**Kick-off: folding hi-hat stand**

Dealers want a mid-price hi-hat stand for gigging drummers who carry their own kit and often play next to a second bass-drum pedal. We plan 8,000 a year, at an ex-works cost of no more than €45.

**What it must do**
- Carry two cymbals of 330 to 380 mm, 0.8 to 1.5 kg each, with 12.7 mm centre holes.
- Lower cymbal at 820 mm or less above the floor in the lowest position, with at least 200 mm of adjustment.
- At least 50 mm of stroke. The upper cymbal follows the toe one for one, within a tenth.
- At least eight repeatable settings of pedal force, changed by hand. At every setting, closing a 15 mm gap takes 15 to 60 N at the toe, and a 1.5 kg cymbal returns fully.
- Lower cymbal tilts by at least 5 degrees to let air out.
- Survive a 300 N stamp anywhere on the footboard.

**Where it stands**
- Feet no more than 600 mm apart. The player must be able to turn them at least 40 degrees either way without moving the pedal.
- It must not creep on carpet. Expect sweat, damp vans and rough loading.

**Carrying**
- Packs, in pieces if need be, into a bag 200 x 200 x 750 mm. No more than 5.5 kg.

**Fits with**
- Any tool it needs on stage is the ordinary drum key, 5.5 mm square.
- Any column that a player may hang accessories on is 25.4 or 28.6 mm across, for the clamps already on the market.

**Making it**
We saw, turn, mill, drill, weld, press and assemble in house. Regular suppliers do sand, investment and die casting, forging, cold heading, extrusion, laser cutting, plastic and rubber moulding, springs, plating, painting and die-cut soft goods.

## Design

## What the foot and the bag ask for

A 300 N stamp at the very toe puts the full 300 N into whatever pulls the cymbal down. At mid-board it bends the board with 300 x 257 / 4, about 19 Nm. Once the cymbals meet, nearly all the pull arrives at the lower cymbal's seat, so the height lock must hold about 300 N. Stand, cymbals and stamp together come to about 380 N, or 127 N a leg when three share it.

The bag decides the layout as much as the foot does. The rod must reach 1,190 mm above the floor, and in one piece it would be 1,028.5 mm long. It therefore splits into 490 and 538.5 mm, joined by a brass coupling just above the height clamp, where fingers reach it.

## A straight pull, with the spring in the column

The footboard hangs from the rod on four links of 12.7 mm roller chain. A rocker between them could change the ratio, but the brief wants one to one, and a rocker adds two pivots to the cost. The toe swings on a 257 mm radius and drops about 60.7 mm for 60 mm of rod travel. Against that drop the ratio is 0.93 at the top, where the chain leans most, and 1.01 near the bottom. The chain leans 11 degrees at rest, stands upright near half stroke and leans 6 degrees the other way at the bottom.

A short spring in the pedal frame would be easy to reach. Suppose it gets its 31 N of preload from 20 mm of squeeze. It is then 1.55 N/mm, and closing 15 mm adds 23 N. At a 55 N setting with a light cymbal the toe would need about 62 N, which is over the limit. The base tube has room for a long spring: 1.6 mm wire, 12.5 mm across, 84 coils, 368 mm free, 0.6 N/mm. It is far too slender to stand alone, so a nylon sheath inside it keeps it straight and off the rod.

## Ten settings that can be found again

A threaded collar would be simple, but 40 mm of adjustment at 1.5 mm pitch is 27 turns with no marked place to return to. Instead a ribbed collar carries two lugs that drop into side grooves of an index sleeve. The grooves form two staggered rows, ten settings 4.5 mm apart, each step worth 2.7 N. The groove floors are pocketed, so the spring itself holds the lugs in. The player lifts, twists, slides and twists back. Two pins through slots in the tube carry the spring's force to the collar.

Preload runs from 31 to 55 N. Rod, clutch and the board's share weigh about 7 N, and a 1.5 kg cymbal 15 N, so the softest setting still lifts 22 N. At full stroke on the hardest setting the spring gives 0.6 x 152, about 91 N, or roughly 740 MPa in the wire. Each full stroke there starts from about 450 MPa, and a wire grade has yet to be chosen for that fatigue.

## Legs that turn while the pedal stays

Legs hinged on the pedal frame would be stiff and cheap, but they could not turn. I hang them on two collars that grip the base tube through nylon liners. The upper one is held by a wing screw, the lower by a drum-key screw. With both slack, the tripod swivels 49.9 degrees either way before a foot meets the pedal. With only the wing screw slack, raising the upper collar folds the legs.

Each leg is a pair of steel strips, 18 x 3.4 mm, with a stay to the lower collar. At 127 N a leg, each strip sees about 8.6 Nm at the knee hole, or 48 MPa. Semi-tubular rivets are rolled over at the hollow end only, so the joints stay free.

Two threaded spurs in the frame bite the carpet, and springs under their heads stop them turning.

## Two tubes and a hinged clamp

The columns take the two accessory sizes: 28.575 mm below and 25.4 mm above, both with 1.2 mm walls. A screw bearing straight on the upper tube could dent that wall. A hinged jaw closes a slit nylon sleeve round it instead. At 2 Nm on the M8 wing nut the bolt pulls about 1,250 N. The lever, 52.5 to 28.5 mm, makes that 2,300 N on the tube. With friction of 0.2 on two sides it holds about 920 N, against the 300 N needed.

## Pedal and packing

The heel hinge runs in two acetal bushes. An 8 x 16 mm ball bearing would reach the heel's top face, 8 mm above the axis, and it costs more. The pedal's base plate has a slotted flange behind the frame's sill. Slacken two drum-key screws and the plate drops off, and the pedal swings up along the column on its chain.

## Seat and clutch

The seat stem tapers from 12.1 to 11.1 mm and the clutch stem is 12 mm across, so both pass the cymbal hole. An M6 screw, 50.5 mm from the opposite edge of the seat washer, lifts it 7 mm in seven turns. In the clutch, an eye bolt pinches the rod against the head.

## Processes at 8,000 a year

The volume pays for dies. Frame, footboard and heel are die-cast aluminium, since zinc would weigh about two and a half times as much. They need draft, cored undersides and even walls, and the pin holes are machined afterwards. The small clamps, collars and wings are die-cast zinc, which takes fine detail and chrome. Strips, stays and plates are blanked and, where needed, bent. Tubes and rods are stock sizes, sawn, turned, milled, drilled or threaded, and chromed against sweat. Bushes, liners and the tension collar are moulded, the feet are moulded rubber, and felts and pads are die-cut.

Chain, pins, rivets, small washers, circlip and most screws are bought. One keeper spring serves in three places, as does one key screw, and both leg collars share a liner and a pressure block.

## Order of assembly

1. Press the clamp body on the base tube; add sleeve, jaw and pin.
2. Feed in the lower rod with coupling, spring seat, sheath, spring and slide bush from below.
3. Slide on the upper collar and index sleeve; fit the sleeve's screws, the slide pins, tension collar and circlip.
4. Add stop ring, lower collar, stays, legs and feet.
5. Fit spurs and rod guide to the frame, then lock the column in its socket.
6. Fit cushion and rod eye, then the finished pedal, and rivet the chain.
7. Fit the clamp's bolt and nut, upper rod, upper tube with seat, and last the clutch.

## Check against the brief

- **Cymbals:** met; stems no more than 12.1 mm across, for 12.7 mm holes.
- **Height:** met; 745 to 987 mm (820 or less asked), 242 mm of range (200 asked), with the clutch moved along the rod to keep the stroke.
- **Stroke and ratio:** met; 60 mm (at least 50), and 0.93 to 1.01 of the toe's drop (0.9 to 1.1).
- **Settings:** met; ten, by hand (at least eight).
- **Closing force:** 17 N (softest, 1.5 kg) to 48 N (hardest, 0.8 kg) by calculation, before friction; the soft end is close to the 15 N limit, and a spring 5% weak would use up the difference, so its tolerance has to be set and the force tested.
- **Return:** met by calculation; 31 N against 22 N at the softest setting.
- **Tilt:** met; about 8 degrees (at least 5).
- **300 N stamp:** to be tested. The rod's M6 thread sees only 15 MPa, but the cast footboard needs a load test.
- **Feet:** met; about 500 mm apart (at most 600), turning 49.9 degrees (at least 40).
- **Creep on carpet:** to be tested.
- **Sweat and damp:** to be tested; most outside steel is plated, but the pins and the return spring are bare, chain, chain rivet, stop disc, seat washer, circlip and the screws in index sleeve and stop ring are only blackened, and nothing is sealed. Those parts need plating or stainless steel.
- **Rough loading:** not shown; the packed stand needs a drop test.
- **Packed size:** to be tested in the bag; the folded stand is about 145 x 165 x 665 mm, and upper tube and rod go in beside it.
- **Mass:** about 5.0 kg by estimate; to be weighed.
- **Drum key and accessory sizes:** met; 5.5 mm square, and columns of 28.6 and 25.4 mm.
- **Cost:** not costed; quotes must be set against the €45 before release. Plain bushes, direct pull, shared pieces and bought hardware serve it.

Weak spots that stay open: a hard 4 Nm on the height clamp takes its ring to an estimated 170 MPa, where zinc yields at about 220. Zinc also creeps under lasting load; that has to be worked out, and the ring thickened if it falls short. There is no memory lock, to save cost. Once the clutch is moved up, nothing stops the player drawing the upper tube out of full grip, and the seat could then drop or tip with both cymbals on it. A line turned 0.2 mm deep round the tube therefore shows how far it may be drawn. It comes out of the clamp's sleeve at 987 mm, with 12 mm of tube still below the jaw. It warns the player but doesn't stop the tube, which still needs a real stop that can be freed for packing. The clutch needs a firm 1.5 Nm: its bolt then pulls about 1,250 N, and friction of 0.15 on two sides holds about 375 N against the stamp's 300 N.

design.py (build123d, millimetres) builds the pieces and their assembly, and ends with product, the parts list, where each made piece names the folder of its shop programs. Part 1 of 2:

FILE: design.py
"""Hi-hat stand: swivelling double-braced tripod, direct chain pull, ten-step spring tension."""
from math import acos, asin, atan2, cos, degrees, hypot, radians, tan

from build123d import *


DRAFT, AL_DRAFT = 1, 1.5  # zinc and plastics; aluminium
UP = (Align.CENTER, Align.CENTER, Align.MIN)
DOWN = (Align.CENTER, Align.CENTER, Align.MAX)

# Column
BASE_D, UPPER_D, TUBE_WALL = 28.575, 25.4, 1.2
BASE_Z, BASE_L = 189, 425
SEAT_Z, UPPER_L = 901, 356
LIMIT_Z, LIMIT_W, LIMIT_DEPTH = 37, 2, 0.2  # line round the upper tube; it comes out of the clamp sleeve when the tube is drawn as far as it may be
TUBE_SEAT_D, TUBE_SEAT_L, TUBE_LEAD = 28.33, 22, (0.3, 1.2)  # turned for the height clamp, 0.06 tight when plated
TUBE_BORE = 28.75  # of the frame's socket and the index sleeve, which their screws pull against the tube
PEG_L, PEG_DOG, PEG_HOLE = 8, (3.5, 2.5), 3.8  # ISO 4028 M5: the dog passes the tube's wall and the cone behind it clamps

# Frame and base plate
POST_T, POST_DEPTH = 7, 22
POST_BOW = (55.5, -2), (57.5, 95), (50.5, 195)
SOCKET_D, SOCKET_Z, SOCKET_TOP, SOCKET_SCREW_Z, SOCKET_SCREW_L = 39, 181, 213, 206, 6
SOCKET_SCREWS = (-90, 150)
GUIDE_D, GUIDE_FLANGE = 12, 3
SILL_W, SILL_TOP, SILL_FRONT, SILL_BACK = 84, 16.5, 24, 12
SILL_TAP, SILL_BOSS, CORE_Y, CORE_L = 14, (11, 20), -3.5, 31  # tapped bosses and cored feet
SPUR_X, SPUR_Y, LUG_TOP, LUG_W = 48, -26, 14.5, 16
SPUR_L, SPUR_HEAD_D, SPUR_HEAD_H = 35, 13.5, 8
PAD_T, PLATE_T, FLOOR_GAP = 3, 1.9, 1  # frame and heel stand on rubber pads
PLATE_TOP = PAD_T + PLATE_T
PLATE_ENDS, PLATE_CORNER, PLATE_HOLE = ((27, -302), (39, 0)), 20, 4.5
FLANGE_H, FLANGE_CORNER, PLATE_SLOT, PLATE_SLOT_Y = 13, 2, 6.4, 2  # the plate's slotted flange behind the sill
PAD, PAD_Y, PAD_HOLE = (46, 60, 12), -270, 10
SILL_PAD, SILL_PAD_Y = (70, 30, 4), -14
SILL_SCREWS, SILL_SCREW_Z = (-24, 24), 10.5  # drum-key screws that clamp the flange
HEEL_SCREWS = [(x, -280) for x in (-12, 12)]

# Pedal; the board's sizes run from its hinge
HINGE_Y, HINGE_Z, HINGE_D = -250, 12.5, 8
HINGE_BUSH_D, HINGE_BUSH_L = 10, 6
HEEL_W, HEEL_TOP, HEEL_Y, HEEL_FRONT, TONGUE_W, TONGUE_R, NOTCH_W = 66, 20.5, -283, -262.5, 36, 8, 37.8
BOARD_ANGLE, BOARD_W, BOARD_TOP, BOARD_BOTTOM, BOARD_PARTING, SKIN, KEEL_R = 19.8, 64, 9.5, -4, 7.5, 3.5, 6.5
RING_Y, RING_D, WINDOW_D, WINDOW_X, DISC_D = 152, 99, (64, 85), 23, 50
BADGE_Y, BADGE_D, TREAD_PITCH, GROOVE_W, GROOVE_DEPTH = 45, 38, 8.5, 2, 1.1
TOE_W, TOE_Y, TOE_Z, TOE_GAP, CHAIN_PIN_D, TOE_PIN_L = 43, 257, 4.5, 9, 4, 32
CHAIN_PITCH, CHAIN_LINKS, CHAIN_INSIDE, CHAIN_PLATE, CHAIN_H, ROLLER_D, CHAIN_BORE = 12.7, 4, 4.88, 1.9, 11.1, 7.75, 4.14  # ISO 606 chain 084

# Rod and spring
ROD_D, ROD_BORE, ROD_TOP, ROD_THREAD = 6.35, 6.6, 1190, 16
CUSHION_D, CUSHION_T, CUSHION_HOLE, DISC_T = 33, 6, 6.1, 4.76
EYE_D, EYE_FLAT, EYE_TAIL, EYE_SHOULDER = 10.8, 8.3, 6, 6.2
EYE_SPIGOT, EYE_PILOT, EYE_THREAD, EYE_TAP, EYE_DRILL = 9.5, (6.4, 6.5), 8, 15, 16.5  # the pilot holds the plain rod and keeps bending off its thread
SPRING_D, SPRING_WIRE, SPRING_COILS, SPRING_L, SPRING_FREE = 12.5, 1.6, 84, 312, 368
SHEATH_D, SHEATH_WALL, SHEATH_L, SHEATH_GRIP = 8.5, 1, 338, 5  # nylon tube between rod and spring
COUPLING_AF, COUPLING_L, COUPLING_SINK, SPRING_SEAT_D, SPRING_SEAT_T = 9.525, 24, 8, 14, 8

# Tension unit
INDEX_TURN, SLEEVE_D, SLEEVE_Z, SLEEVE_L, SLEEVE_PEG_Z = 30, 42, 294, 75, 361
CLIP_GROOVE_D, CLIP_GROOVE_W, CLIP_T, CLIP_W, CLIP_Z = 39.5, 1.85, 1.75, 4.5, 2.5  # DIN 471 circlip for 42 mm: keeps the collar on the sleeve
SLEEVE_PEGS = (-30, 90)  # from the channel
STEP, STEPS, SET_STEP, FIRST_STEP_Z = 4.5, 10, 1, 301.5
CHANNEL_W, GROOVE_R, GROOVE_END, TWIST, RAMP, LIP, LIP_FOOT = 5.6, 17.5, 12.4, 28, 1.5, 0.6, 5
DIAL_D, DIAL_RIM, DIAL_SKIRT, DIAL_WALL, FLUTES = 61, 8.5, 24, 3, 40
TOOTH_W, TOOTH_T = 4.8, 3.5  # the collar's lugs
DOT_D, DOT_DEPTH, DOT_TURN, DOTS_Z = 2.5, 0.2, -15, [50 - 2 * STEP * k for k in range(STEPS // 2)]
SLIDER_D, SLIDER_H, SLIDER_BORE, PIN_D, PIN_L, SLIDER_PIN_R, SLOT_W = 25.6, 15, 8.8, 5, 20, 5.7, 5.3

# Tripod
LEG_ANGLES = (90, 210, 330)
COLLAR_D, COLLAR_TOP, COLLAR_DROP, LINER_D, LINER_GRIP, LINER_LIP = 40, 13, 16, 32.4, 22, 2
BLOCK_W, BLOCK_H, BLOCK_Y, BLOCK_Z = 12, 20.6, -20.2, 2.4
WING_BOSS_Y, KEY_BOSS_Y, KEY_L, KEY_COLLAR, KEY_SQUARE, KEY_H = -35, -31, 14, (10, 2.5), 5.5, 9
HIP_R, HIP_Z, STAY_R, RING_H, STOP_RING_D, STOP_RING_BORE = 40, 398, 31, 11, 39, 28.9
STRIP_T, STRIP_W, STAY_W, STAY_L, LEG_GAP, RIVET_D, PIVOT_HOLE, RIVET_PLAY = 3.42, 18, 15.5, 129, 5.5, 5, 5.2, 0.1
THIGH, SHIN, TANG, KNEE_KINK, ANKLE_KINK = 190, 212, 56, 6, 15
JOGGLE, JOGGLE_R = [(16, 0), (42, 12), (168, 9), (204, -LEG_GAP / 2)], 6  # (from the knee, sideways)
FORK_GAP, FORK_T, FOOT_START = 3.7, 3.2, 7
HIP_LUG, STAY_FORK = [(0, LEG_GAP - 0.2)], [(side * (FORK_GAP + FORK_T) / 2, FORK_T) for side in (1, -1)]  # cheeks: place, thickness
FOLD, SWIVEL = 144.5, 49.9  # until a foot meets the pedal
FOOT_STEP, FOOT_BEAD = 12, (0.8, 4)  # the bead round the mouth: proud, high
FOOT_ROWS = [(-13, 13, 20), (-14, 13.3, 21.5), (-16, 13.6, 24), (-20, 14, 28), (-24, 14.5, 31), (-17, 14.3, 30), (1, 11, 21)]  # inner, outer, width

# Height clamp
CLAMP_D, CLAMP_H, CLAMP_BORE, SKIRT_L, SHOULDER = 40, 23, 28, 24, 3
CLAMP_PIN_X, CLAMP_PIN_D, CLAMP_BOLT_X, EAR_D, EAR_Y, EAR_GAP, KNUCKLE_R = 28.5, 5, -24, 19, 13, 3, 8
TONGUE_H, TONGUE_EYE_R, SKIRT_BORE, SLEEVE_PEG_D, CLAMP_BOLT_L = 11, 5.8, 28.3, 5, 45
TONGUE_CORE, TONGUE_CORE_X, TONGUE_CORE_Y = (6.5, 3, 1), 18.5, 8.5  # cores the tongue's root from the side that is in compression

# Seat
CUP_D, CUP_H, CUP_BOSS_Z, STEM_D, STEM_TOP, TILT_X, SEAT_TURN = 59, 18, 6, 11.5, 47, -22, 20
PLUG_L, CATCH_Z, CATCH_HOLE, TILT_NUT_Z = 24, -19, 5, 9  # plug, its catch in the tube and the nut's pocket
WASHER_D, WASHER_T, FELT_T, SEAT_HOLE = 57, 1.9, 6, 13.5
KEEP_D, KEEP_WIRE, KEEP_COILS, KEEP_L, KEEP_FREE = 8.2, 0.8, 10, 22, 30  # springs on tilt screw and spurs
TILT_L, KNOB_D, KNOB_H = 40, 14, 11.5

# Clutch; both stems pass a 1/2 inch cymbal hole
CLUTCH_Z, CLUTCH_BORE, CLUTCH_THREAD, CLUTCH_SPIGOT = 1008, 6.5, 12, 10
BOTTOM_NUT, LOCK_NUT, CLUTCH_FELT = (20, 12), (18.5, 6), (24, 8)  # across, high
STEM_COLLAR, STEM_RECESS, HEAD_Z, SPIGOT_L = (12.5, 5), (15, 25), 53, 14
HEAD_R, HEAD_H, HEAD_EYE_Z, HEAD_FACE, HEAD_POCKET = 9, 38, 28, 14, 10.4
HEAD_DIMPLE_D, HEAD_DIMPLE_AT = 3.5, (4, -5, 20.5)
EYE_BOLT_D, EYE_BOLT_HEAD, EYE_BOLT_L = 10, (-7, 6), 28
BIG_WING, SMALL_WING = (52, 15, 27), (46, 11.5, 28)  # span, hub across, hub high
SCREW_WING, STUD_L, STUD_SUNK = (52, 18, 15), 30, 4

HEX = {6: (10, 4), 8: (13, 5.3)}  # ISO 4017 heads: across flats, high

# Places that follow
TOE_AT = Vector(0, TOE_Y, TOE_Z).rotate(Axis.X, BOARD_ANGLE) + Vector(0, HINGE_Y, HINGE_Z)
CHAIN_L = CHAIN_PITCH * CHAIN_LINKS
CHAIN_LEAN = degrees(asin(TOE_AT.Y / CHAIN_L))
EYE_Z = TOE_AT.Z + CHAIN_L * cos(radians(CHAIN_LEAN))
DISC_Z = SOCKET_Z - CUSHION_T - DISC_T
EYE_TOP = round(DISC_Z - EYE_Z, 2)
EYE_MOUTH = EYE_TOP + DISC_T
ROD_Z = DISC_Z + DISC_T - EYE_TAP + 1.5
LEDGE_Z = FIRST_STEP_Z + SET_STEP * STEP + TOOTH_T
SLIDER_Z = LEDGE_Z + PIN_D / 2
TENSION = -SET_STEP * STEP - 1, (STEPS - 1 - SET_STEP) * STEP + RAMP
SPRING_Z = SLIDER_Z + SLIDER_H / 2
COUPLING_Z = SPRING_Z + SPRING_L + SPRING_SEAT_T
JOINT_Z = COUPLING_Z + COUPLING_L / 2
CLAMP_Z = BASE_Z + BASE_L + SHOULDER
STAY_Z = SOCKET_TOP + COLLAR_DROP
STOP_RING_Z = STAY_Z + COLLAR_TOP + LINER_LIP + 0.2
SPUR_Z = LUG_TOP + (SPUR_Y + KEEP_D / 2) * tan(radians(AL_DRAFT)) + KEEP_L


def ray(length, angle):
    return Vector(length, 0).rotate(Axis.Z, angle)


def elbow(out, up, first, second):
    """Slopes of two links, from either end of a span (out, up) to the pin that joins them below it."""
    span, slope = hypot(out, up), degrees(atan2(up, out))
    corner = lambda a, b: degrees(acos((a**2 + span**2 - b**2) / (2 * a * span)))
    return slope - corner(first, second), slope - 180 + corner(second, first)


def tripod(rise):
    return elbow(HIP_R - STAY_R, HIP_Z + rise - STAY_Z, STAY_L, THIGH)


def pedal(drop):
    return elbow(-HINGE_Y, EYE_Z - drop - HINGE_Z, hypot(TOE_Y, TOE_Z), CHAIN_L)


STAY_SLOPE, THIGH_SLOPE = tripod(0)
SHIN_SLOPE = THIGH_SLOPE - KNEE_KINK
TANG_SLOPE = SHIN_SLOPE - ANKLE_KINK
KNEE = Vector(HIP_R, HIP_Z) + ray(THIGH, THIGH_SLOPE)
FOOT_AT = KNEE + ray(SHIN, SHIN_SLOPE) + ray(FOOT_START, TANG_SLOPE)


def lean(depth, angle=DRAFT):
    return depth * tan(radians(angle))


def radial(angle, r, z):
    """A place on the column whose z points outward."""
    return Rot(0, 0, angle) * Pos(r, 0, z) * Rot(0, 90, 0)


def half_section(*points):
    """A half section of (radius, height), to be revolved about z."""
    return Face(Wire.make_polygon([(r, 0, z) for r, z in points]))


def make_ring(outside, bore, height):
    with BuildPart() as ring:
        Cylinder(outside / 2, height, align=UP)
        Hole(bore / 2)
    return ring.part


# ---- Pedal

def make_frame(machined=True):
    foot, belly, top = POST_BOW
    with BuildPart() as frame:
        with BuildSketch(Plane.XZ) as arch:
            with BuildLine():
                inner = [(foot[0] - POST_T, foot[1]), (belly[0] - POST_T, belly[1]), (top[0] - POST_T + 1, top[1] - POST_T)]
                ThreePointArc(*POST_BOW)
                ThreePointArc(*inner)
                Polyline(foot, inner[0])
                Polyline(top, (0, top[1] + 3))
                Polyline(inner[2], (0, inner[2][1] + 3))
                mirror(about=Plane.YZ)
            make_face()
            fillet([v for v in arch.vertices() if abs(v.X) > 1 and v.Y > belly[1]], 3)
        extrude(amount=POST_DEPTH / 2, both=True, taper=AL_DRAFT)
        for reach in (SILL_FRONT, -SILL_BACK):
            with BuildSketch(Plane.XZ):
                Rectangle(SILL_W, 2 * SILL_TOP)
            extrude(amount=reach, taper=AL_DRAFT)
        with BuildPart(mode=Mode.PRIVATE) as lug:
            with BuildSketch(Plane.XZ):
                Rectangle(LUG_W, 2 * LUG_TOP)
            extrude(amount=LUG_W / 2 - SPUR_Y, taper=AL_DRAFT)
            fillet([e for e in lug.faces().sort_by(Axis.Y)[0].edges() if e.length > LUG_W], 6.5)
            with BuildSketch(Plane.XZ):
                Rectangle(LUG_W, 2 * LUG_TOP)
            extrude(amount=-SILL_BACK - 1, taper=AL_DRAFT)
        with Locations((-SPUR_X, 0), (SPUR_X, 0)):
            add(lug.part)
        split(bisect_by=Plane.XY.offset(FLOOR_GAP))
        with BuildSketch(Plane.XZ):  # seat of the base plate
            Trapezoid(2 * PLATE_ENDS[1][0] + 2, PLATE_TOP, 85, align=(Align.CENTER, Align.MIN))
        extrude(amount=50, both=True, mode=Mode.SUBTRACT)
        with BuildSketch(Plane.YZ):  # clears the plate's bend
            with Locations((SILL_BACK, PLATE_TOP)):
                RegularPolygon(PLATE_T, 4)
        extrude(amount=PLATE_ENDS[1][0] + 0.5, both=True, mode=Mode.SUBTRACT)
        with BuildSketch():  # cored feet
            with Locations((-SPUR_X, CORE_Y), (SPUR_X, CORE_Y)):
                RectangleRounded(LUG_W - 7, CORE_L, 2)
        extrude(amount=LUG_TOP - 4, taper=3, mode=Mode.SUBTRACT)
        with BuildPart(mode=Mode.SUBTRACT):  # cored sill
            with BuildSketch():
                with Locations((0, (SILL_BACK - SILL_FRONT) / 2)):
                    RectangleRounded(SILL_W - 10, SILL_FRONT + SILL_BACK - 7, 3)
            extrude(amount=SILL_TOP - 4, taper=3)
            with BuildSketch(Plane.XY.offset(PLATE_TOP - 1)):
                with Locations(*[(x, SILL_BACK) for x in SILL_SCREWS]):
                    RectangleRounded(SILL_BOSS[0], 2 * SILL_BOSS[1], 4)
            extrude(amount=SILL_TOP, taper=-3, mode=Mode.SUBTRACT)
        r = SOCKET_D / 2
        revolve(half_section((0, SOCKET_Z), (GUIDE_D / 2 + 1, SOCKET_Z), (r - 3, SOCKET_Z + 0.3), (r, SOCKET_Z + 6), (r, SOCKET_TOP - 1), (r - 1, SOCKET_TOP), (0, SOCKET_TOP)), Axis.Z)
        if machined:
            with Locations((0, 0, BASE_Z - GUIDE_FLANGE)):
                Cylinder(TUBE_BORE / 2, 40, align=UP, mode=Mode.SUBTRACT)
                Cylinder(GUIDE_D / 2 + 0.1, 20, mode=Mode.SUBTRACT)
            with Locations(*[radial(angle, 0, SOCKET_SCREW_Z) for angle in SOCKET_SCREWS]):
                Cylinder(3, r, align=UP, mode=Mode.SUBTRACT)
            with Locations((-SPUR_X, SPUR_Y), (SPUR_X, SPUR_Y)):
                Cylinder(3, LUG_TOP, align=UP, mode=Mode.SUBTRACT)
            with Locations(*[Plane.XZ * Pos(x, SILL_SCREW_Z, -SILL_BACK) for x in SILL_SCREWS]):
                Cylinder(3, SILL_TAP, align=UP, mode=Mode.SUBTRACT)
    return frame.part


def plate_outline(grow=0):
    (w0, y0), (w1, y1), back = *PLATE_ENDS, SILL_BACK + PLATE_T
    with BuildSketch(mode=Mode.PRIVATE) as plate:
        Polygon((-w0, y0), (w0, y0), (w1, y1), (w1, back), (-w1, back), (-w1, y1), align=None)
        fillet(plate.vertices().group_by(Axis.Y)[0], PLATE_CORNER)
        if grow:
            offset(amount=grow)
    return plate.sketch


def make_base_plate():
    """The flange's slots are open above, so the plate drops off the two slackened key screws."""
    mid, flange = PLATE_T / 2, SILL_BACK + PLATE_T / 2
    with BuildPart() as plate:
        with BuildSketch(Plane.YZ):
            with BuildLine():
                FilletPolyline((PLATE_ENDS[0][1], mid), (flange, mid), (flange, FLANGE_H), radius=PLATE_T + mid)
            trace(line_width=PLATE_T)
        extrude(amount=SILL_W, both=True)
        with BuildSketch():
            add(plate_outline())
            with Locations(*[(x, flange) for x in SILL_SCREWS]):
                SlotOverall(2 * (flange - PLATE_SLOT_Y), PLATE_SLOT, rotation=90, mode=Mode.SUBTRACT)
        extrude(amount=FLANGE_H, mode=Mode.INTERSECT)
        fillet(plate.edges().filter_by(Axis.Y).group_by(Axis.Z)[-1], FLANGE_CORNER)
        with Locations(*HEEL_SCREWS):
            Hole(PLATE_HOLE / 2)
    return plate.part


def make_sill_pad():
    with BuildPart() as pad:
        with BuildSketch():
            with Locations((0, SILL_PAD_Y)):
                RectangleRounded(*SILL_PAD)
        extrude(amount=PAD_T)
    return pad.part


def make_heel_pad():
    with BuildPart() as pad:
        with BuildSketch():
            with Locations((0, PAD_Y)):
                RectangleRounded(*PAD)
            with Locations(*HEEL_SCREWS):
                Circle(PAD_HOLE / 2, mode=Mode.SUBTRACT)
        extrude(amount=PAD_T)
    return pad.part


def heel_outline(width, front):
    """Round behind, square in front."""
    with BuildSketch(mode=Mode.PRIVATE) as outline:
        with Locations((0, HEEL_Y)):
            Circle(width / 2)
            Rectangle(width, 60, align=(Align.CENTER, Align.MIN), mode=Mode.SUBTRACT)
            Rectangle(width, front - HEEL_Y, align=(Align.CENTER, Align.MIN))
    return outline.sketch


def make_heel_plate(machined=True):
    height, nose = HEEL_TOP - FLOOR_GAP, HINGE_Y + TONGUE_R
    with BuildPart() as heel:
        with BuildSketch(Plane.XY.offset(FLOOR_GAP)):
            add(heel_outline(HEEL_W, HEEL_FRONT))
            add(heel_outline(TONGUE_W, nose))
        extrude(amount=height, taper=AL_DRAFT)
        fillet(heel.edges().group_by(Axis.Z)[-1].sort_by(Axis.Y)[-1], TONGUE_R - 1)
        fillet([e for e in heel.edges().group_by(Axis.Z)[-1] if e.center().Y < HEEL_FRONT - 2], 3)
        with BuildSketch(Plane.XY.offset(FLOOR_GAP)):
            add(plate_outline(0.6))
        extrude(amount=PLATE_TOP - FLOOR_GAP, taper=3, mode=Mode.SUBTRACT)
        with BuildPart(mode=Mode.SUBTRACT) as hollow:  # hollow underside
            with BuildSketch(Plane.XY.offset(FLOOR_GAP)):
                add(heel_outline(HEEL_W - 7, HEEL_FRONT - 3.5))
                add(heel_outline(TONGUE_W - 2 * HINGE_BUSH_L, nose - 5))
            extrude(amount=height - SKIN, taper=2)
            with Locations(*[(x, y, PLATE_TOP) for x, y in HEEL_SCREWS]):
                Cone(4.5, 5, height, align=UP, mode=Mode.SUBTRACT)
            fillet(hollow.edges().group_by(Axis.Z)[-1], 1)
        with BuildSketch(Plane.XY.offset(HEEL_TOP)):  # tread
            with Locations((0, HEEL_Y + TREAD_PITCH + 1)):
                with GridLocations(0, TREAD_PITCH, 1, 6):
                    Rectangle(HEEL_W, GROOVE_W)
            add(heel_outline(TONGUE_W + 1, nose), mode=Mode.INTERSECT)
            add(heel_outline(TONGUE_W + 3, HEEL_FRONT) - heel_outline(TONGUE_W + 3 - 2 * GROOVE_W, nose))
        extrude(amount=-GROOVE_DEPTH, mode=Mode.SUBTRACT)
        if machined:
            with Locations(*[(x, y, PLATE_TOP) for x, y in HEEL_SCREWS]):
                Cylinder(2, 10, align=UP, mode=Mode.SUBTRACT)
            with Locations(Plane.YZ * Pos(HINGE_Y, HINGE_Z)):
                Cylinder(HINGE_BUSH_D / 2, HEEL_W, mode=Mode.SUBTRACT)
    return heel.part


def board_windows():
    with BuildSketch(mode=Mode.PRIVATE) as windows:
        with Locations((0, RING_Y)):
            Circle(WINDOW_D[1] / 2)
            Circle(WINDOW_D[0] / 2, mode=Mode.SUBTRACT)
            Rectangle(2 * WINDOW_X, RING_D, mode=Mode.SUBTRACT)
        fillet([v for v in windows.vertices() if abs(v.X) < WINDOW_X + 1], 2)
    return windows.sketch

def make_footboard(machined=True):
    tail, tip, notch, keel = -9, TOE_Y + 6, TONGUE_R + 1, -KEEL_R
    with BuildSketch() as plan:
        with Locations((0, RING_Y)):
            Rectangle(BOARD_W, RING_Y - tail, align=(Align.CENTER, Align.MAX))
            Rectangle(TOE_W, tip - RING_Y, align=(Align.CENTER, Align.MIN))
            Circle(RING_D / 2)
        fillet([v for v in plan.vertices() if 20 < abs(v.Y - RING_Y) < RING_D / 2], 30)
        fillet(plan.vertices().group_by(Axis.Y)[-1], 9)
        Rectangle(NOTCH_W, 2 * notch + 1, mode=Mode.SUBTRACT)
        with Locations((0, TOE_Y)):
            Rectangle(TOE_GAP, CHAIN_H + 7, mode=Mode.SUBTRACT)
    with BuildPart() as board:
        extrude(Pos(0, 0, BOARD_PARTING) * plan.sketch, BOARD_TOP - BOARD_PARTING, taper=20)
        extrude(Pos(0, 0, BOARD_PARTING) * -plan.face(), BOARD_PARTING - keel, taper=AL_DRAFT)
        with BuildSketch(Plane.YZ) as rim:  # deepest at the hinge, and round about its pin to clear the base plate
            Polygon((tail, 0), (-2.6, keel), (8, keel), (RING_Y - 30, BOARD_BOTTOM), (tip + 1, BOARD_BOTTOM), (tip + 1, -10), (tail, -10), align=None)
            fillet(rim.vertices().sort_by_distance((0, keel))[0], KEEL_R)
        extrude(amount=RING_D, both=True, mode=Mode.SUBTRACT)
        extrude(Pos(0, 0, BOARD_TOP) * Rot(0, 180, 0) * board_windows(), BOARD_TOP - keel, taper=2, mode=Mode.SUBTRACT)
        with BuildPart(mode=Mode.SUBTRACT) as hollow:  # ribbed underside
            for width, start, end in ((BOARD_W, notch + SKIN + 1, RING_Y - 39), (TOE_W, RING_Y - 50, TOE_Y - 13)):
                with BuildSketch(Plane.XY.offset(keel)):
                    with Locations((0, (start + end) / 2)):
                        RectangleRounded(width - 2 * SKIN, end - start, 3)
                extrude(amount=BOARD_TOP - SKIN - keel, taper=2)
            with BuildSketch(Plane.XY.offset(keel)):  # in the knuckles and the toe's prongs
                for inside, outside, start, end in ((NOTCH_W, BOARD_W, tail + SKIN, 20), (TOE_GAP, TOE_W, TOE_Y - 20, tip - 4)):
                    with Locations((0, (start + end) / 2)):
                        with GridLocations((inside + outside) / 2, 0, 2, 1):
                            RectangleRounded((outside - inside) / 2 - 9, end - start, 1.5)
            extrude(amount=BOARD_TOP - SKIN - keel, taper=2)
            for x, y, r in ((0, 0, WINDOW_D[0] / 2 - SKIN), (-19.5, 40, 4), (19.5, 40, 4), (-20, -39, 5), (20, -39, 5)):
                with Locations((x, RING_Y + y, keel)):
                    Cone(r + 0.5, r, BOARD_TOP - SKIN - keel, align=UP)
            with BuildSketch(Plane.XY.offset(BOARD_TOP - SKIN)):
                Rectangle(3.2, 2 * tip)
            extrude(amount=keel - BOARD_TOP, taper=2, mode=Mode.SUBTRACT)
            fillet(hollow.edges().group_by(Axis.Z)[-1], 0.8)
        with BuildSketch(Plane.XY.offset(BOARD_TOP)):  # tread
            with Locations((0, BADGE_Y)):
                Rectangle(BADGE_D, BADGE_Y, align=(Align.CENTER, Align.MAX))
                Rectangle(BADGE_D - 2 * GROOVE_W, BADGE_Y, align=(Align.CENTER, Align.MAX), mode=Mode.SUBTRACT)
            with Locations(*[(0, notch + k * TREAD_PITCH - 2) for k in (1, 2)]):
                Rectangle(BADGE_D, GROOVE_W)
            for y, d, width in ((BADGE_Y, BADGE_D, GROOVE_W + 1), (RING_Y, DISC_D, GROOVE_W - 0.4)):
                with Locations((0, y)):
                    Circle(d / 2)
                    Circle(d / 2 - width, mode=Mode.SUBTRACT)
        extrude(amount=-GROOVE_DEPTH, mode=Mode.SUBTRACT)
        if machined:
            for at, d, depth in (((0, 0, -BOARD_W / 2), HINGE_D, BOARD_W), ((TOE_Y, TOE_Z, -TOE_W / 2), CHAIN_PIN_D, TOE_PIN_L + 2)):
                with Locations(Plane.YZ * Pos(*at)):
                    Cylinder((d - 0.03) / 2, depth, align=UP, mode=Mode.SUBTRACT)
    return board.part


def make_hinge_bush():
    r, bore = HINGE_BUSH_D / 2 + 0.04, HINGE_D / 2 + 0.15
    with BuildPart() as bush:
        revolve(half_section((bore, 0.8), (r + 1.3, 0.8), (r + 1.3, 0), (r, 0), (r, 1 - HINGE_BUSH_L), (bore, 1 - HINGE_BUSH_L)), Axis.Z)
    return bush.part


def make_chain():
    """Hangs from the open end of an outer link, and ends in an inner link's bush."""
    with BuildPart() as chain:
        for link in range(CHAIN_LINKS):
            inside = CHAIN_INSIDE / 2 + (link + 1) % 2 * CHAIN_PLATE
            with BuildSketch(Plane.YZ.offset(inside), Plane.YZ.offset(-inside - CHAIN_PLATE)):
                with Locations((0, -(link + 0.5) * CHAIN_PITCH)):
                    Rectangle(CHAIN_H - 3, CHAIN_PITCH)
                    with GridLocations(0, CHAIN_PITCH, 1, 2):
                        Circle(CHAIN_H / 2)
            extrude(amount=CHAIN_PLATE)
        top, *pins, bottom = [Plane.YZ * Pos(0, -k * CHAIN_PITCH) for k in range(CHAIN_LINKS + 1)]
        with Locations(*pins, bottom):
            Cylinder(ROLLER_D / 2, CHAIN_INSIDE)
        with Locations(*pins):
            Cylinder(CHAIN_PIN_D / 2, CHAIN_INSIDE + 4 * CHAIN_PLATE + 2.3)
        with Locations(top, bottom):
            Cylinder(CHAIN_BORE / 2, 20, mode=Mode.SUBTRACT)
    return chain.part


def make_spur():
    r = SPUR_HEAD_D / 2
    with BuildPart() as spur:
        revolve(half_section((0, -SPUR_L), (0.5, -SPUR_L), (3, 4 - SPUR_L), (3, 0), (r - 0.5, 0), (r, 0.5), (r, SPUR_HEAD_H - 0.5), (r - 0.5, SPUR_HEAD_H), (0, SPUR_HEAD_H)), Axis.Z)
    return spur.part


def make_keeper_spring():
    return make_ring(KEEP_D, KEEP_D - 2 * KEEP_WIRE, KEEP_L)


# ---- Rod and spring

def make_rod(length, below, above):
    """Drawn bar with M6 threads of these lengths; both ends are chamfered."""
    with BuildPart() as rod:
        Cylinder(3, length, align=UP)
        with Locations((0, 0, below)):
            Cylinder(ROD_D / 2, length - below - above, align=UP)
        chamfer([rod.edges().sort_by(Axis.Z)[k] for k in (0, -1)], 0.7)
    return rod.part


def make_lower_rod():
    return make_rod(round(JOINT_Z - ROD_Z, 2), EYE_THREAD, ROD_THREAD)


def make_upper_rod():
    return make_rod(ROD_TOP - JOINT_Z, ROD_THREAD, 0)


def make_coupling():  # stands above the height clamp, where fingers reach it
    with BuildPart() as coupling:
        with BuildSketch():
            RegularPolygon(COUPLING_AF / 2, 6, major_radius=False)
        extrude(amount=COUPLING_L)
        with Locations((0, 0, COUPLING_L)):
            CounterSinkHole(3, COUPLING_SINK / 2, counter_sink_angle=90)
    return coupling.part


def make_rod_eye():
    with BuildPart() as eye:
        with Locations((0, 0, -EYE_TAIL)):
            Cylinder(EYE_D / 2, EYE_TAIL + EYE_TOP, align=UP)
        chamfer(eye.edges().sort_by(Axis.Z)[0], 1.5)
        Cylinder(EYE_SPIGOT / 2, EYE_MOUTH, align=UP)
        with Locations((0, 0, EYE_SHOULDER)):
            with GridLocations(EYE_FLAT + EYE_D, 0, 2, 1):
                Box(EYE_D, EYE_D, 20, align=DOWN, mode=Mode.SUBTRACT)
        with Locations((0, 0, EYE_MOUTH)):
            for d, depth in (EYE_PILOT, (6, EYE_TAP), (5, EYE_DRILL)):
                Cylinder(d / 2, depth, align=DOWN, mode=Mode.SUBTRACT)
        with Locations(Plane.YZ):
            Hole(CHAIN_PIN_D / 2 + 0.1)
    return eye.part


def make_stop_disc():
    return make_ring(CUSHION_D - 1, EYE_SPIGOT + 0.1, DISC_T)


def make_cushion():
    return make_ring(CUSHION_D, CUSHION_HOLE, CUSHION_T)


def make_rod_guide():
    r, neck = BASE_D / 2 - 0.2, BASE_Z - GUIDE_FLANGE - SOCKET_Z
    with BuildPart() as guide:
        revolve(half_section((ROD_BORE / 2, 0), (GUIDE_D / 2, GUIDE_FLANGE), (r, GUIDE_FLANGE), (r, 0), (GUIDE_D / 2, 0), (GUIDE_D / 2 - 0.1, -neck), (ROD_BORE / 2 + 0.1, -neck)), Axis.Z)
    return guide.part


def make_return_spring():
    return make_ring(SPRING_D, SPRING_D - 2 * SPRING_WIRE, SPRING_L)


def make_spring_sheath():  # guides the spring over its whole length, and runs through the slide bush
    return make_ring(SHEATH_D, SHEATH_D - 2 * SHEATH_WALL, SHEATH_L)


def make_spring_seat():
    r, socket = SPRING_SEAT_D / 2, SHEATH_D / 2 - 0.045
    with BuildPart() as seat:
        revolve(half_section((socket + 0.3, 0), (r, 0), (r - 0.5, SPRING_SEAT_T), (ROD_BORE / 2, SPRING_SEAT_T), (ROD_BORE / 2 + 0.1, SHEATH_GRIP), (socket, SHEATH_GRIP), (socket, 0.6)), Axis.Z)
    return seat.part


# ---- Tension unit

def make_slide_bush():
    r, h, bore = SLIDER_D / 2, SLIDER_H / 2, SLIDER_BORE / 2
    with BuildPart() as bush:
        revolve(half_section((bore, h), (r - lean(h), h), (r, 0), (r - lean(h), -h), (r - 2.1, -h), (r - 2.4, h - 2.5),
                             (bore + 2.4, h - 2.5), (bore + 2.1, -h), (bore + lean(SLIDER_H, 0.6), -h)), Axis.Z)
        with BuildSketch(Plane.XY.offset(h - 1)):  # bosses for the pins
            with GridLocations(r + bore, 0, 2, 1):
                Rectangle(r - bore - 3, 8.6)
        extrude(amount=-h - 3.2, taper=DRAFT)
        with Locations(*[Plane(origin=(side * SLIDER_PIN_R, 0, 0), z_dir=(side, 0, 0)) for side in (1, -1)]):
            Cylinder(PIN_D / 2 - 0.04, r, align=UP, mode=Mode.SUBTRACT)
    return bush.part


def make_index_sleeve(machined=True):
    r, bore, channel = SLEEVE_D / 2, TUBE_BORE / 2, SLIDER_Z + TENSION[1] + 0.5 - SLEEVE_Z
    with BuildPart() as notches:
        for step in range(STEPS):  # two staggered rows; each floor falls away from the channel, so the spring keeps the lug in
            side, z = (1 if step % 2 else -1), FIRST_STEP_Z + step * STEP - SLEEVE_Z
            roof = z + TOOTH_T + RAMP + 0.4
            with BuildSketch(Plane.YZ.offset(r)):
                with Locations((0, -lean(6))):
                    Polygon(*[(side * y, h) for y, h in ((0, z + LIP), (CHANNEL_W / 2, z + LIP), (LIP_FOOT, z), (GROOVE_END, z), (GROOVE_END, roof), (0, roof))][::side], align=None)
            extrude(amount=-r / 2, taper=DRAFT)
        Cylinder(GROOVE_R, SLEEVE_L, align=UP, mode=Mode.SUBTRACT)
        with BuildSketch(Plane.YZ.offset(r)):
            SlotCenterToCenter(2 * channel, CHANNEL_W + 0.2, rotation=90)
        extrude(amount=-r / 2, taper=DRAFT)
    with BuildPart() as sleeve:
        revolve(half_section((0, 0), (r, 0), (r, CLIP_Z - 0.05), (CLIP_GROOVE_D / 2, CLIP_Z), (CLIP_GROOVE_D / 2, CLIP_Z + CLIP_GROOVE_W), (r, CLIP_Z + CLIP_GROOVE_W + 0.05),
                             (r, SLEEVE_L - 2), (r - 1.5, SLEEVE_L - 0.3), (bore, SLEEVE_L), (0, SLEEVE_L)), Axis.Z)
        with PolarLocations(0, 2):
            add(notches.part, mode=Mode.SUBTRACT)
        if machined:
            Hole(bore)
            with Locations(*[radial(angle, 0, SLEEVE_PEG_Z - SLEEVE_Z) for angle in SLEEVE_PEGS]):
                Cylinder(2.5, r, align=UP, mode=Mode.SUBTRACT)
            with Locations(*[Rot(0, 0, DOT_TURN) * Pos(0, -r, z) * Rot(90, 0, 0) for z in DOTS_Z]):  # the marks that the collar is read by, one to every second step
                Cylinder(DOT_D / 2, 2 * DOT_DEPTH, mode=Mode.SUBTRACT)
                with Locations((0, 0, -DOT_DEPTH)):
                    Cone(0, DOT_D / 2, lean(DOT_D / 2, 31), align=DOWN, mode=Mode.SUBTRACT)
    return sleeve.part


def make_tension_collar():
    r, bore = DIAL_D / 2, SLEEVE_D / 2 + 0.3
    with BuildSketch() as grip:
        Circle(r)
        with PolarLocations(r + 1, FLUTES, start_angle=180 / FLUTES):
            Circle(1.6, mode=Mode.SUBTRACT)
    with BuildPart() as collar:
        for z in (DIAL_RIM, -DIAL_SKIRT):
            loft([grip.sketch, Pos(0, 0, z) * grip.sketch.scale(1 - lean(abs(z)) / r)], ruled=True)
        inner = r - DIAL_WALL - 0.3
        revolve(half_section((0, DIAL_RIM), (inner + 1, DIAL_RIM), (inner + 0.2, DIAL_RIM - 1), (inner, 0), (bore, 0), (bore + 0.1, -TOOTH_T), (inner - 1.5, -TOOTH_T),
                        (inner - 0.5, -TOOTH_T - 1), (inner, -DIAL_SKIRT), (0, -DIAL_SKIRT)), Axis.Z, mode=Mode.SUBTRACT)
        with BuildSketch():  # lugs
            Rectangle(2 * bore + 2, TOOTH_W)
            Circle(GROOVE_R + 0.3, mode=Mode.SUBTRACT)
        extrude(amount=-TOOTH_T, taper=DRAFT)
    return collar.part


def make_base_tube():
    r, seat, shoulder = BASE_D / 2, TUBE_SEAT_D / 2, BASE_L - TUBE_SEAT_L
    with BuildPart() as tube:
        revolve(half_section((r - TUBE_WALL, 0), (r, 0), (r, shoulder), (seat, shoulder), (seat, BASE_L - TUBE_LEAD[1]), (seat - TUBE_LEAD[0], BASE_L), (r - TUBE_WALL, BASE_L)), Axis.Z)
        with BuildSketch(Plane.YZ):  # pin slots
            with Locations((0, SLIDER_Z - BASE_Z + sum(TENSION) / 2)):
                SlotOverall(TENSION[1] - TENSION[0] + PIN_D + 0.1, SLOT_W, rotation=90)
        extrude(amount=BASE_D, both=True, mode=Mode.SUBTRACT)
        with Locations(*[radial(angle, 0, SLEEVE_PEG_Z - BASE_Z) for angle in SLEEVE_PEGS]):
            Cylinder(PEG_HOLE / 2, BASE_D, align=UP, mode=Mode.SUBTRACT)
    return tube.part


# ---- Tripod

def make_collar(pivot_r, cheeks, lug_h, boss, boss_y, thread, machined):
    """A leg collar about its pivot plane: three lugs, and a screw boss with a pocket for the pressure block."""
    r, bore, step, drop = COLLAR_D / 2, LINER_D / 2 + 0.15, COLLAR_TOP - LINER_GRIP, COLLAR_DROP
    with BuildPart() as lug:
        with BuildSketch():
            for y, thickness in cheeks:
                with Locations((0, y)):
                    Rectangle(pivot_r + lug_h, thickness, align=(Align.MIN, Align.CENTER))
        extrude(amount=lug_h / 2 + 1, both=True, taper=DRAFT)
        with BuildSketch(Plane.XZ):
            SlotCenterPoint((0, 0), (pivot_r, 0), lug_h)
        extrude(amount=r, both=True, mode=Mode.INTERSECT)
    with BuildPart() as collar:
        revolve(half_section((0, -drop), (r - 1.2, -drop), (r - lean(drop), 1 - drop), (r, 0), (r - lean(COLLAR_TOP), COLLAR_TOP - 1), (r - 1.2, COLLAR_TOP), (0, COLLAR_TOP)), Axis.Z)
        with Locations(*[Rot(0, 0, angle) for angle in LEG_ANGLES]):
            add(lug.part)
        with BuildSketch():
            with Locations((0, BLOCK_Y - 3.5)):
                RectangleRounded(BLOCK_W + 8, r, 2.5, align=(Align.CENTER, Align.MIN))
        extrude(amount=COLLAR_TOP, both=True, taper=DRAFT)
        extrude(Plane.XZ * boss, -boss_y, taper=DRAFT)
        revolve(half_section((0, COLLAR_TOP), (bore + lean(LINER_GRIP, 0.6), COLLAR_TOP), (bore, step), (bore + 1, step), (bore + 1.2, -drop), (0, -drop)), Axis.Z, mode=Mode.SUBTRACT)
        with BuildSketch(Plane.XY.offset(COLLAR_TOP)):
            Rectangle(BLOCK_W + 1.2, 1.1 - BLOCK_Y, align=(Align.CENTER, Align.MAX))
        extrude(amount=BLOCK_Z - BLOCK_H / 2 - COLLAR_TOP, taper=DRAFT, mode=Mode.SUBTRACT)
        if machined:
            with Locations(Plane.XZ):
                Cylinder(thread / 2, COLLAR_D, align=UP, mode=Mode.SUBTRACT)
            with Locations(*[Rot(0, 0, angle) * Pos(pivot_r, 0) * Rot(90, 0, 0) for angle in LEG_ANGLES]):
                Cylinder(PIVOT_HOLE / 2, 12, mode=Mode.SUBTRACT)
    return collar.part


def make_upper_collar(machined=True):
    return make_collar(HIP_R, HIP_LUG, STRIP_W, Circle(9), WING_BOSS_Y, 8, machined)


def make_lower_collar(machined=True):
    boss = Polygon((8.6, 0), (8.2, 7), (6.7, 8.5), (-6.7, 8.5), (-8.2, 7), (-8.6, 0), (-8.2, -7), (-6.7, -8.5), (6.7, -8.5), (8.2, -7), align=None)
    return make_collar(STAY_R, STAY_FORK, STAY_W + 0.5, boss, KEY_BOSS_Y, 6, machined)


def make_liner():
    """Slit, so that its barb springs through the collar and the block can close it on the tube."""
    r, bore, step = LINER_D / 2, BASE_D / 2 + 0.04, COLLAR_TOP - LINER_GRIP - 0.2
    with BuildPart() as liner:
        revolve(half_section((bore, COLLAR_TOP + LINER_LIP), (r + 1.8, COLLAR_TOP + LINER_LIP), (r + 1.8, COLLAR_TOP), (r, COLLAR_TOP), (r, step),
                        (r + 0.7, step), (r - 0.3, step - 3), (bore, step - 3)), Axis.Z)
        with BuildSketch(Plane.XY.offset(-COLLAR_TOP)):
            Polygon((0, 0), (3, r + 3), (-3, r + 3), align=None)
        extrude(amount=3 * COLLAR_TOP, mode=Mode.SUBTRACT)
    return liner.part


def make_pressure_block():
    with BuildPart() as block:
        with BuildSketch(Plane.XZ.offset(-BLOCK_Y)):
            with Locations((0, BLOCK_Z)):
                RectangleRounded(BLOCK_W, BLOCK_H, 1)
        extrude(amount=-6, taper=2)
        Cylinder(LINER_D / 2, 2 * BLOCK_H, mode=Mode.SUBTRACT)
    return block.part


def make_key_screw():
    with BuildPart() as screw:
        revolve(half_section((0, -KEY_L), (2.3, -KEY_L), (3, 0.7 - KEY_L), (3, 0), (0, 0)), Axis.Z)
        Cylinder(KEY_COLLAR[0] / 2, KEY_COLLAR[1], align=UP)
        with BuildSketch():  # drum key square
            RectangleRounded(KEY_SQUARE, KEY_SQUARE, 0.6)
        extrude(amount=KEY_H)
    return screw.part


def make_stop_ring(machined=True):
    r, bore, h = STOP_RING_D / 2, STOP_RING_BORE / 2, RING_H / 2
    with BuildPart() as ring:
        revolve(half_section((bore, 0), (bore + lean(h), -h), (r - lean(h), -h), (r, 0), (r - lean(h), h - 1), (r - 1.2, h), (bore + lean(h), h)), Axis.Z)
        if machined:
            with Locations(Plane.XZ):
                Cylinder(2.5, r, align=UP, mode=Mode.SUBTRACT)
    return ring.part


def strip_outline(side, stretch=0):
    """Side view from the knee hole, the shin along x; stretch is what the bends take up."""
    hip, ankle = ray(THIGH, 180 + side * KNEE_KINK), Vector(SHIN + stretch, 0)
    with BuildSketch(mode=Mode.PRIVATE) as outline:
        for a, b in ((hip, Vector()), (Vector(), ankle), (ankle, ankle + ray(TANG - STRIP_W / 2, -side * ANKLE_KINK))):
            SlotCenterPoint((a + b) / 2, b, STRIP_W)
    return outline.sketch, hip


def make_leg_strip(side):
    """Its middle lies on z = 0 from hip to knee."""
    outline, hip = strip_outline(side)
    with BuildPart() as strip:
        with BuildSketch(Plane.XZ):
            with BuildLine():
                FilletPolyline((-2 * THIGH, 0), *JOGGLE, (2 * SHIN, JOGGLE[-1][1]), radius=JOGGLE_R + STRIP_T / 2)
            trace(line_width=STRIP_T)
        extrude(amount=4 * STRIP_W, both=True)
        extrude(outline, 2 * STRIP_W, both=True, mode=Mode.INTERSECT)
        with Locations(hip, (0, 0)):
            Cylinder(PIVOT_HOLE / 2, STRIP_W, mode=Mode.SUBTRACT)
    return strip.part


def make_right_strip():
    return make_leg_strip(1)


def make_left_strip():
    return make_leg_strip(-1)


def make_stay():
    with BuildPart() as stay:
        with BuildSketch():
            SlotCenterPoint((STAY_L / 2, 0), (0, 0), STAY_W)
            with Locations((0, 0), (STAY_L, 0)):
                Circle(PIVOT_HOLE / 2, mode=Mode.SUBTRACT)
        extrude(amount=STRIP_T / 2, both=True)
    return stay.part


def make_foot():
    """z runs up the leg's tang, from the mouth of the socket."""
    with BuildPart() as foot:
        for row, (inner, outer, width) in enumerate(FOOT_ROWS):
            with BuildSketch(Plane.XY.offset(-row * FOOT_STEP)):
                with Locations(((inner + outer) / 2, 0)):
                    RectangleRounded(outer - inner, width, min(outer - inner, width) * 0.3)
        loft()
        (inner, outer, width), (proud, high) = FOOT_ROWS[0], FOOT_BEAD
        with BuildSketch():
            RectangleRounded(outer - inner + 2 * proud, width + 2 * proud, width * 0.3 + proud)
        extrude(amount=-high)
        with Locations(Rot(0, 90 + TANG_SLOPE, 0) * Pos(0, 0, -FOOT_AT.Y)):
            Box(100, 100, 30, align=DOWN, mode=Mode.SUBTRACT)
        with BuildSketch(Plane.XZ):  # socket
            SlotOverall(2 * (TANG - FOOT_START), STRIP_W - 0.8, rotation=90)
        extrude(amount=STRIP_T - 0.3, both=True, mode=Mode.SUBTRACT)
    return foot.part

# ---- Wings

def make_wing(span, hub_d, hub_h, crown=0):
    r, tip = hub_d / 2, span / 2
    with BuildPart() as wing:
        with BuildSketch(Plane.XZ) as blade:
            Polygon((0, hub_h - 14), (tip, hub_h - 9), (tip, hub_h + 4), (0, hub_h - 3), (-tip, hub_h + 4), (-tip, hub_h - 9), align=None)
            fillet([v for v in blade.vertices() if abs(v.X) > r], 3)
        extrude(amount=2.6, both=True, taper=8)
        revolve(half_section((0, 0), (r - 0.6, crown), (r, crown + 0.6), (r, hub_h - 3), (r - 2, hub_h - 0.3), (0, hub_h)), Axis.Z)
    return wing.part


def make_wing_nut(size, thread):
    with BuildPart() as nut:
        add(make_wing(*size))
        Cylinder(thread / 2, 100, mode=Mode.SUBTRACT)
    return nut.part


def make_clamp_wing_nut():
    return make_wing_nut(BIG_WING, 8)


def make_clutch_wing_nut():
    return make_wing_nut(SMALL_WING, 6)


def wing_stud():
    return Pos(0, 0, STUD_SUNK) * make_hex_bolt(8, STUD_L)


def make_screw_wing():
    """Cast round the head of its bolt."""
    with BuildPart() as wing:
        add(make_wing(*SCREW_WING, crown=0.5))
        add(wing_stud(), mode=Mode.SUBTRACT)
    return wing.part


# ---- Height clamp

def make_clamp_half():
    """The half ring behind y = 0, with its ear."""
    r, mid = CLAMP_D / 2, CLAMP_H / 2
    with BuildPart() as half:
        with BuildSketch(Plane.XZ.offset(-EAR_GAP / 2)):
            with Locations((0, mid - 1)):
                Rectangle(2 * CLAMP_D, CLAMP_H + 2)
        extrude(amount=-r, taper=DRAFT)
        Cylinder(r, 3 * CLAMP_H, mode=Mode.INTERSECT)
        with BuildSketch(Plane.XZ.offset(-EAR_GAP / 2)):
            with Locations((CLAMP_BOLT_X / 2, mid)):
                SlotCenterToCenter(-CLAMP_BOLT_X, EAR_D)
        extrude(amount=-5, taper=DRAFT)
        with Locations(Plane.XZ * Pos(CLAMP_BOLT_X, mid, -EAR_GAP / 2)):
            Cone(EAR_D / 2 - 0.7, EAR_D / 2 - 0.3, EAR_Y - EAR_GAP / 2, align=DOWN)
        Cylinder(CLAMP_BORE / 2, 3 * CLAMP_H, mode=Mode.SUBTRACT)
    return half.part


def make_clamp_body(machined=True):
    r, mid = BASE_D / 2, CLAMP_H / 2
    with BuildPart() as body:
        revolve(half_section((SKIRT_BORE / 2, -SKIRT_L), (r + 1.4, -SKIRT_L), (r + 2.7, 3.5 - SKIRT_L), (r + 3.3, -8), (r + 3.3, 1), (UPPER_D / 2 + 0.3, 1), (UPPER_D / 2 + 0.5, -SHOULDER), (SKIRT_BORE / 2, -SHOULDER)), Axis.Z)
        split(bisect_by=Plane(origin=(0, CLAMP_BORE / 2, 0), z_dir=(0, -lean(1), 1)), keep=Keep.BOTTOM)
        add(make_clamp_half())
        with Locations(Plane.XZ * Pos(0, mid, -CLAMP_BORE / 2 + 1)):  # takes the sleeve's peg
            Cone(SLEEVE_PEG_D / 2 + 0.1, SLEEVE_PEG_D / 2 + 0.2, 3.8, align=DOWN, mode=Mode.SUBTRACT)
        with BuildSketch(Plane.XZ.offset(-EAR_GAP / 2)):  # cores the root of the ear
            with Locations((1.5 - CLAMP_BORE / 2, mid)):
                RectangleRounded(7, 7, 1.5)
        extrude(amount=-9, taper=DRAFT, mode=Mode.SUBTRACT)
        with BuildPart():  # tongue of the hinge
            with BuildSketch(Plane.XZ):
                with Locations((CLAMP_PIN_X, mid)):
                    Rectangle(CLAMP_D, TONGUE_H)
            extrude(amount=CLAMP_D / 2 - 3, both=True, taper=DRAFT)
            with BuildSketch():
                with Locations((CLAMP_PIN_X, 0)):
                    Circle(TONGUE_EYE_R)
                Polygon((CLAMP_BORE / 2 + 1, EAR_GAP / 2), (CLAMP_PIN_X, 0), Vector(CLAMP_PIN_X, 0) + ray(TONGUE_EYE_R - 0.05, 60), ray(CLAMP_D / 2 - 0.3, 56), align=None)
            extrude(amount=CLAMP_H, mode=Mode.INTERSECT)
        with BuildSketch(Plane.XZ):
            with Locations((TONGUE_CORE_X, mid)):
                RectangleRounded(*TONGUE_CORE)
        extrude(amount=-TONGUE_CORE_Y, taper=2, mode=Mode.SUBTRACT)
        if machined:
            with Locations((CLAMP_PIN_X, 0)):
                Cylinder(CLAMP_PIN_D / 2 + 0.05, CLAMP_H, align=UP, mode=Mode.SUBTRACT)
            with Locations(Plane.XZ * Pos(CLAMP_BOLT_X, mid)):  # the bolt is screwed home from behind and stands as a stud
                Cylinder(4, EAR_Y, align=DOWN, mode=Mode.SUBTRACT)
    return body.part


def make_clamp_jaw(machined=True):
    pocket = TONGUE_EYE_R + 0.4
    with BuildPart() as jaw:
        add(make_clamp_half().mirror(Plane.XZ))
        with Locations(Plane.XZ * Pos(CLAMP_BOLT_X, CLAMP_H / 2, EAR_GAP / 2)):
            Cone(4.5, 4.75, EAR_Y - EAR_GAP / 2, align=UP, mode=Mode.SUBTRACT)
        with BuildPart():
            with BuildSketch(Plane.XZ):
                with Locations((CLAMP_PIN_X, CLAMP_H / 2)):
                    Rectangle(CLAMP_D, CLAMP_H - 0.6)
            extrude(amount=12, both=True, taper=DRAFT)
            with BuildSketch():
                with Locations((CLAMP_PIN_X, 0)):
                    Circle(KNUCKLE_R)
                Polygon((CLAMP_D / 2 - 1.5, -EAR_GAP / 2), (CLAMP_D / 2 - 3.5, -10), (CLAMP_PIN_X + 1.5, 0.15 - KNUCKLE_R), (CLAMP_PIN_X, -EAR_GAP / 2), align=None)
            extrude(amount=CLAMP_H, mode=Mode.INTERSECT)
        split(bisect_by=Plane(origin=(0, 0, 0.1), z_dir=(0, lean(1), 1)))
        with BuildPart(mode=Mode.SUBTRACT):  # pocket for the body's tongue
            with BuildSketch(Plane.XZ.offset(-KNUCKLE_R)):
                with Locations((CLAMP_PIN_X, CLAMP_H / 2)):
                    Rectangle(CLAMP_D, TONGUE_H + 0.7)
            extrude(amount=2 * KNUCKLE_R, taper=DRAFT)
            with BuildSketch():
                with Locations((CLAMP_PIN_X, 0)):
                    Circle(pocket)
                Polygon((CLAMP_D / 2, -EAR_GAP / 2), (CLAMP_PIN_X + pocket, 0), (CLAMP_PIN_X + pocket + 0.3, KNUCKLE_R), (CLAMP_D / 2, KNUCKLE_R), align=None)
            extrude(amount=CLAMP_H, mode=Mode.INTERSECT)
        if machined:
            with Locations((CLAMP_PIN_X, 0)):
                Cylinder((CLAMP_PIN_D - 0.03) / 2, CLAMP_H, align=UP, mode=Mode.SUBTRACT)
    return jaw.part


def make_clamp_sleeve():
    r, bore = CLAMP_BORE / 2, UPPER_D / 2 + 0.04
    with BuildPart() as sleeve:
        revolve(half_section((bore, 0), (r, 0), (r, CLAMP_H + 0.2), (r + 1.5, CLAMP_H + 0.2), (r + 1.5, CLAMP_H + 2), (bore, CLAMP_H + 2)), Axis.Z)
        with Locations(Plane.XZ * Pos(0, CLAMP_H / 2, 1 - r)):  # peg
            Cone(SLEEVE_PEG_D / 2 - 0.1, SLEEVE_PEG_D / 2, 3.3, align=DOWN)
        with BuildSketch():  # slit
            Polygon((0, 0), (-2, -r - 3), (2, -r - 3), align=None)
        extrude(amount=2 * CLAMP_H, mode=Mode.SUBTRACT)
    return sleeve.part


def make_upper_tube():
    r, low, d = UPPER_D / 2, LIMIT_Z - LIMIT_W, LIMIT_DEPTH
    with BuildPart() as tube:
        add(make_ring(UPPER_D, UPPER_D - 2 * TUBE_WALL, UPPER_L))
        # the limit line, with sloping sides that don't scrape the clamp sleeve
        revolve(half_section((r + d, low - d), (r - d, low + d), (r - d, LIMIT_Z - d), (r + d, LIMIT_Z + d)), Axis.Z, mode=Mode.SUBTRACT)
        with Locations(Plane.XZ * Pos(0, UPPER_L + CATCH_Z)):
            Cylinder(CATCH_HOLE / 2, UPPER_D, align=DOWN, mode=Mode.SUBTRACT)
    return tube.part


# ---- Seat

def make_seat_cup():
    """A cone inside the plug leads the rod's tip into the stem."""
    r, plug, stem, bore, boss = CUP_D / 2, UPPER_D / 2 - TUBE_WALL + 0.04, STEM_D / 2, ROD_BORE / 2, 7.2
    with BuildPart() as cup:
        revolve(half_section((plug - 0.5, -PLUG_L), (plug, -8), (plug, 0), (UPPER_D / 2 + 0.6, 0), (UPPER_D / 2 + 0.9, 5), (r - 1, 12), (r - 0.1, 13.5), (r, CUP_H), (stem + 0.3, CUP_H),
                             (stem - 0.2, STEM_TOP), (bore, STEM_TOP), (bore + 0.45, 6), (plug - 2.1, -1), (plug - 1.8, -PLUG_L)), Axis.Z)
        with Locations((TILT_X, 0, CUP_BOSS_Z)):
            Cone(boss - 0.3, boss, CUP_H - CUP_BOSS_Z, align=UP)
        with BuildPart(mode=Mode.SUBTRACT):  # hollow under the washer
            revolve(half_section((r - 2.6, CUP_H), (r - 2.8, 14.2), (UPPER_D / 2, 7.6), (plug - 0.4, 6), (plug - 0.6, 2.6), (plug - 2, 2.6), (stem + 0.5, 6.8), (stem + 0.3, CUP_H)), Axis.Z)
            with Locations((TILT_X, 0, CUP_BOSS_Z)):
                Cone(boss + 0.5, boss + 0.2, CUP_H - CUP_BOSS_Z, align=UP, mode=Mode.SUBTRACT)
        with BuildSketch(Plane.YZ):  # barb on a springy tongue at the back
            with Locations((plug, CATCH_Z)):
                Polygon((-1, -2), (-0.25, -2), (0.6, 1.4), (0.6, 2), (-1, 2), align=None)
        extrude(amount=1.2, both=True)
        with BuildSketch(Plane.XY.offset(-PLUG_L)):
            with Locations((-4, plug), (4, plug)):
                Rectangle(1.8, 8)
        extrude(amount=PLUG_L - 1.5, taper=DRAFT, mode=Mode.SUBTRACT)
        with BuildSketch(Plane.XY.offset(CUP_H)):  # pocket for the nut
            with Locations((TILT_X, 0)):
                RegularPolygon(5.2, 6, major_radius=False, rotation=30)
        extrude(amount=TILT_NUT_Z - CUP_H, taper=DRAFT, mode=Mode.SUBTRACT)
        with Locations((TILT_X, 0)):
            Cylinder(3.2, CUP_H, align=UP, mode=Mode.SUBTRACT)
    return cup.part


def make_seat_washer():
    return make_ring(WASHER_D, SEAT_HOLE, WASHER_T)


def make_seat_felt():
    return make_ring(WASHER_D, SEAT_HOLE, FELT_T)


def knob_bolt():
    return Pos(0, 0, KEEP_L + CUP_H - CUP_BOSS_Z - TILT_L) * Rot(180, 0, 0) * make_hex_bolt(6, TILT_L)


def make_tilt_knob():
    """Moulded round the head of its bolt; z = 0 is the face under the spring."""
    with BuildPart() as knob:
        with BuildSketch() as grip:
            Circle(KNOB_D / 2)
            with PolarLocations(KNOB_D / 2 + 0.7, 12, start_angle=15):
                Circle(1.1, mode=Mode.SUBTRACT)
        loft([grip.sketch, Pos(0, 0, -KNOB_H) * grip.sketch.scale(0.97)], ruled=True)
        add(knob_bolt(), mode=Mode.SUBTRACT)
    return knob.part
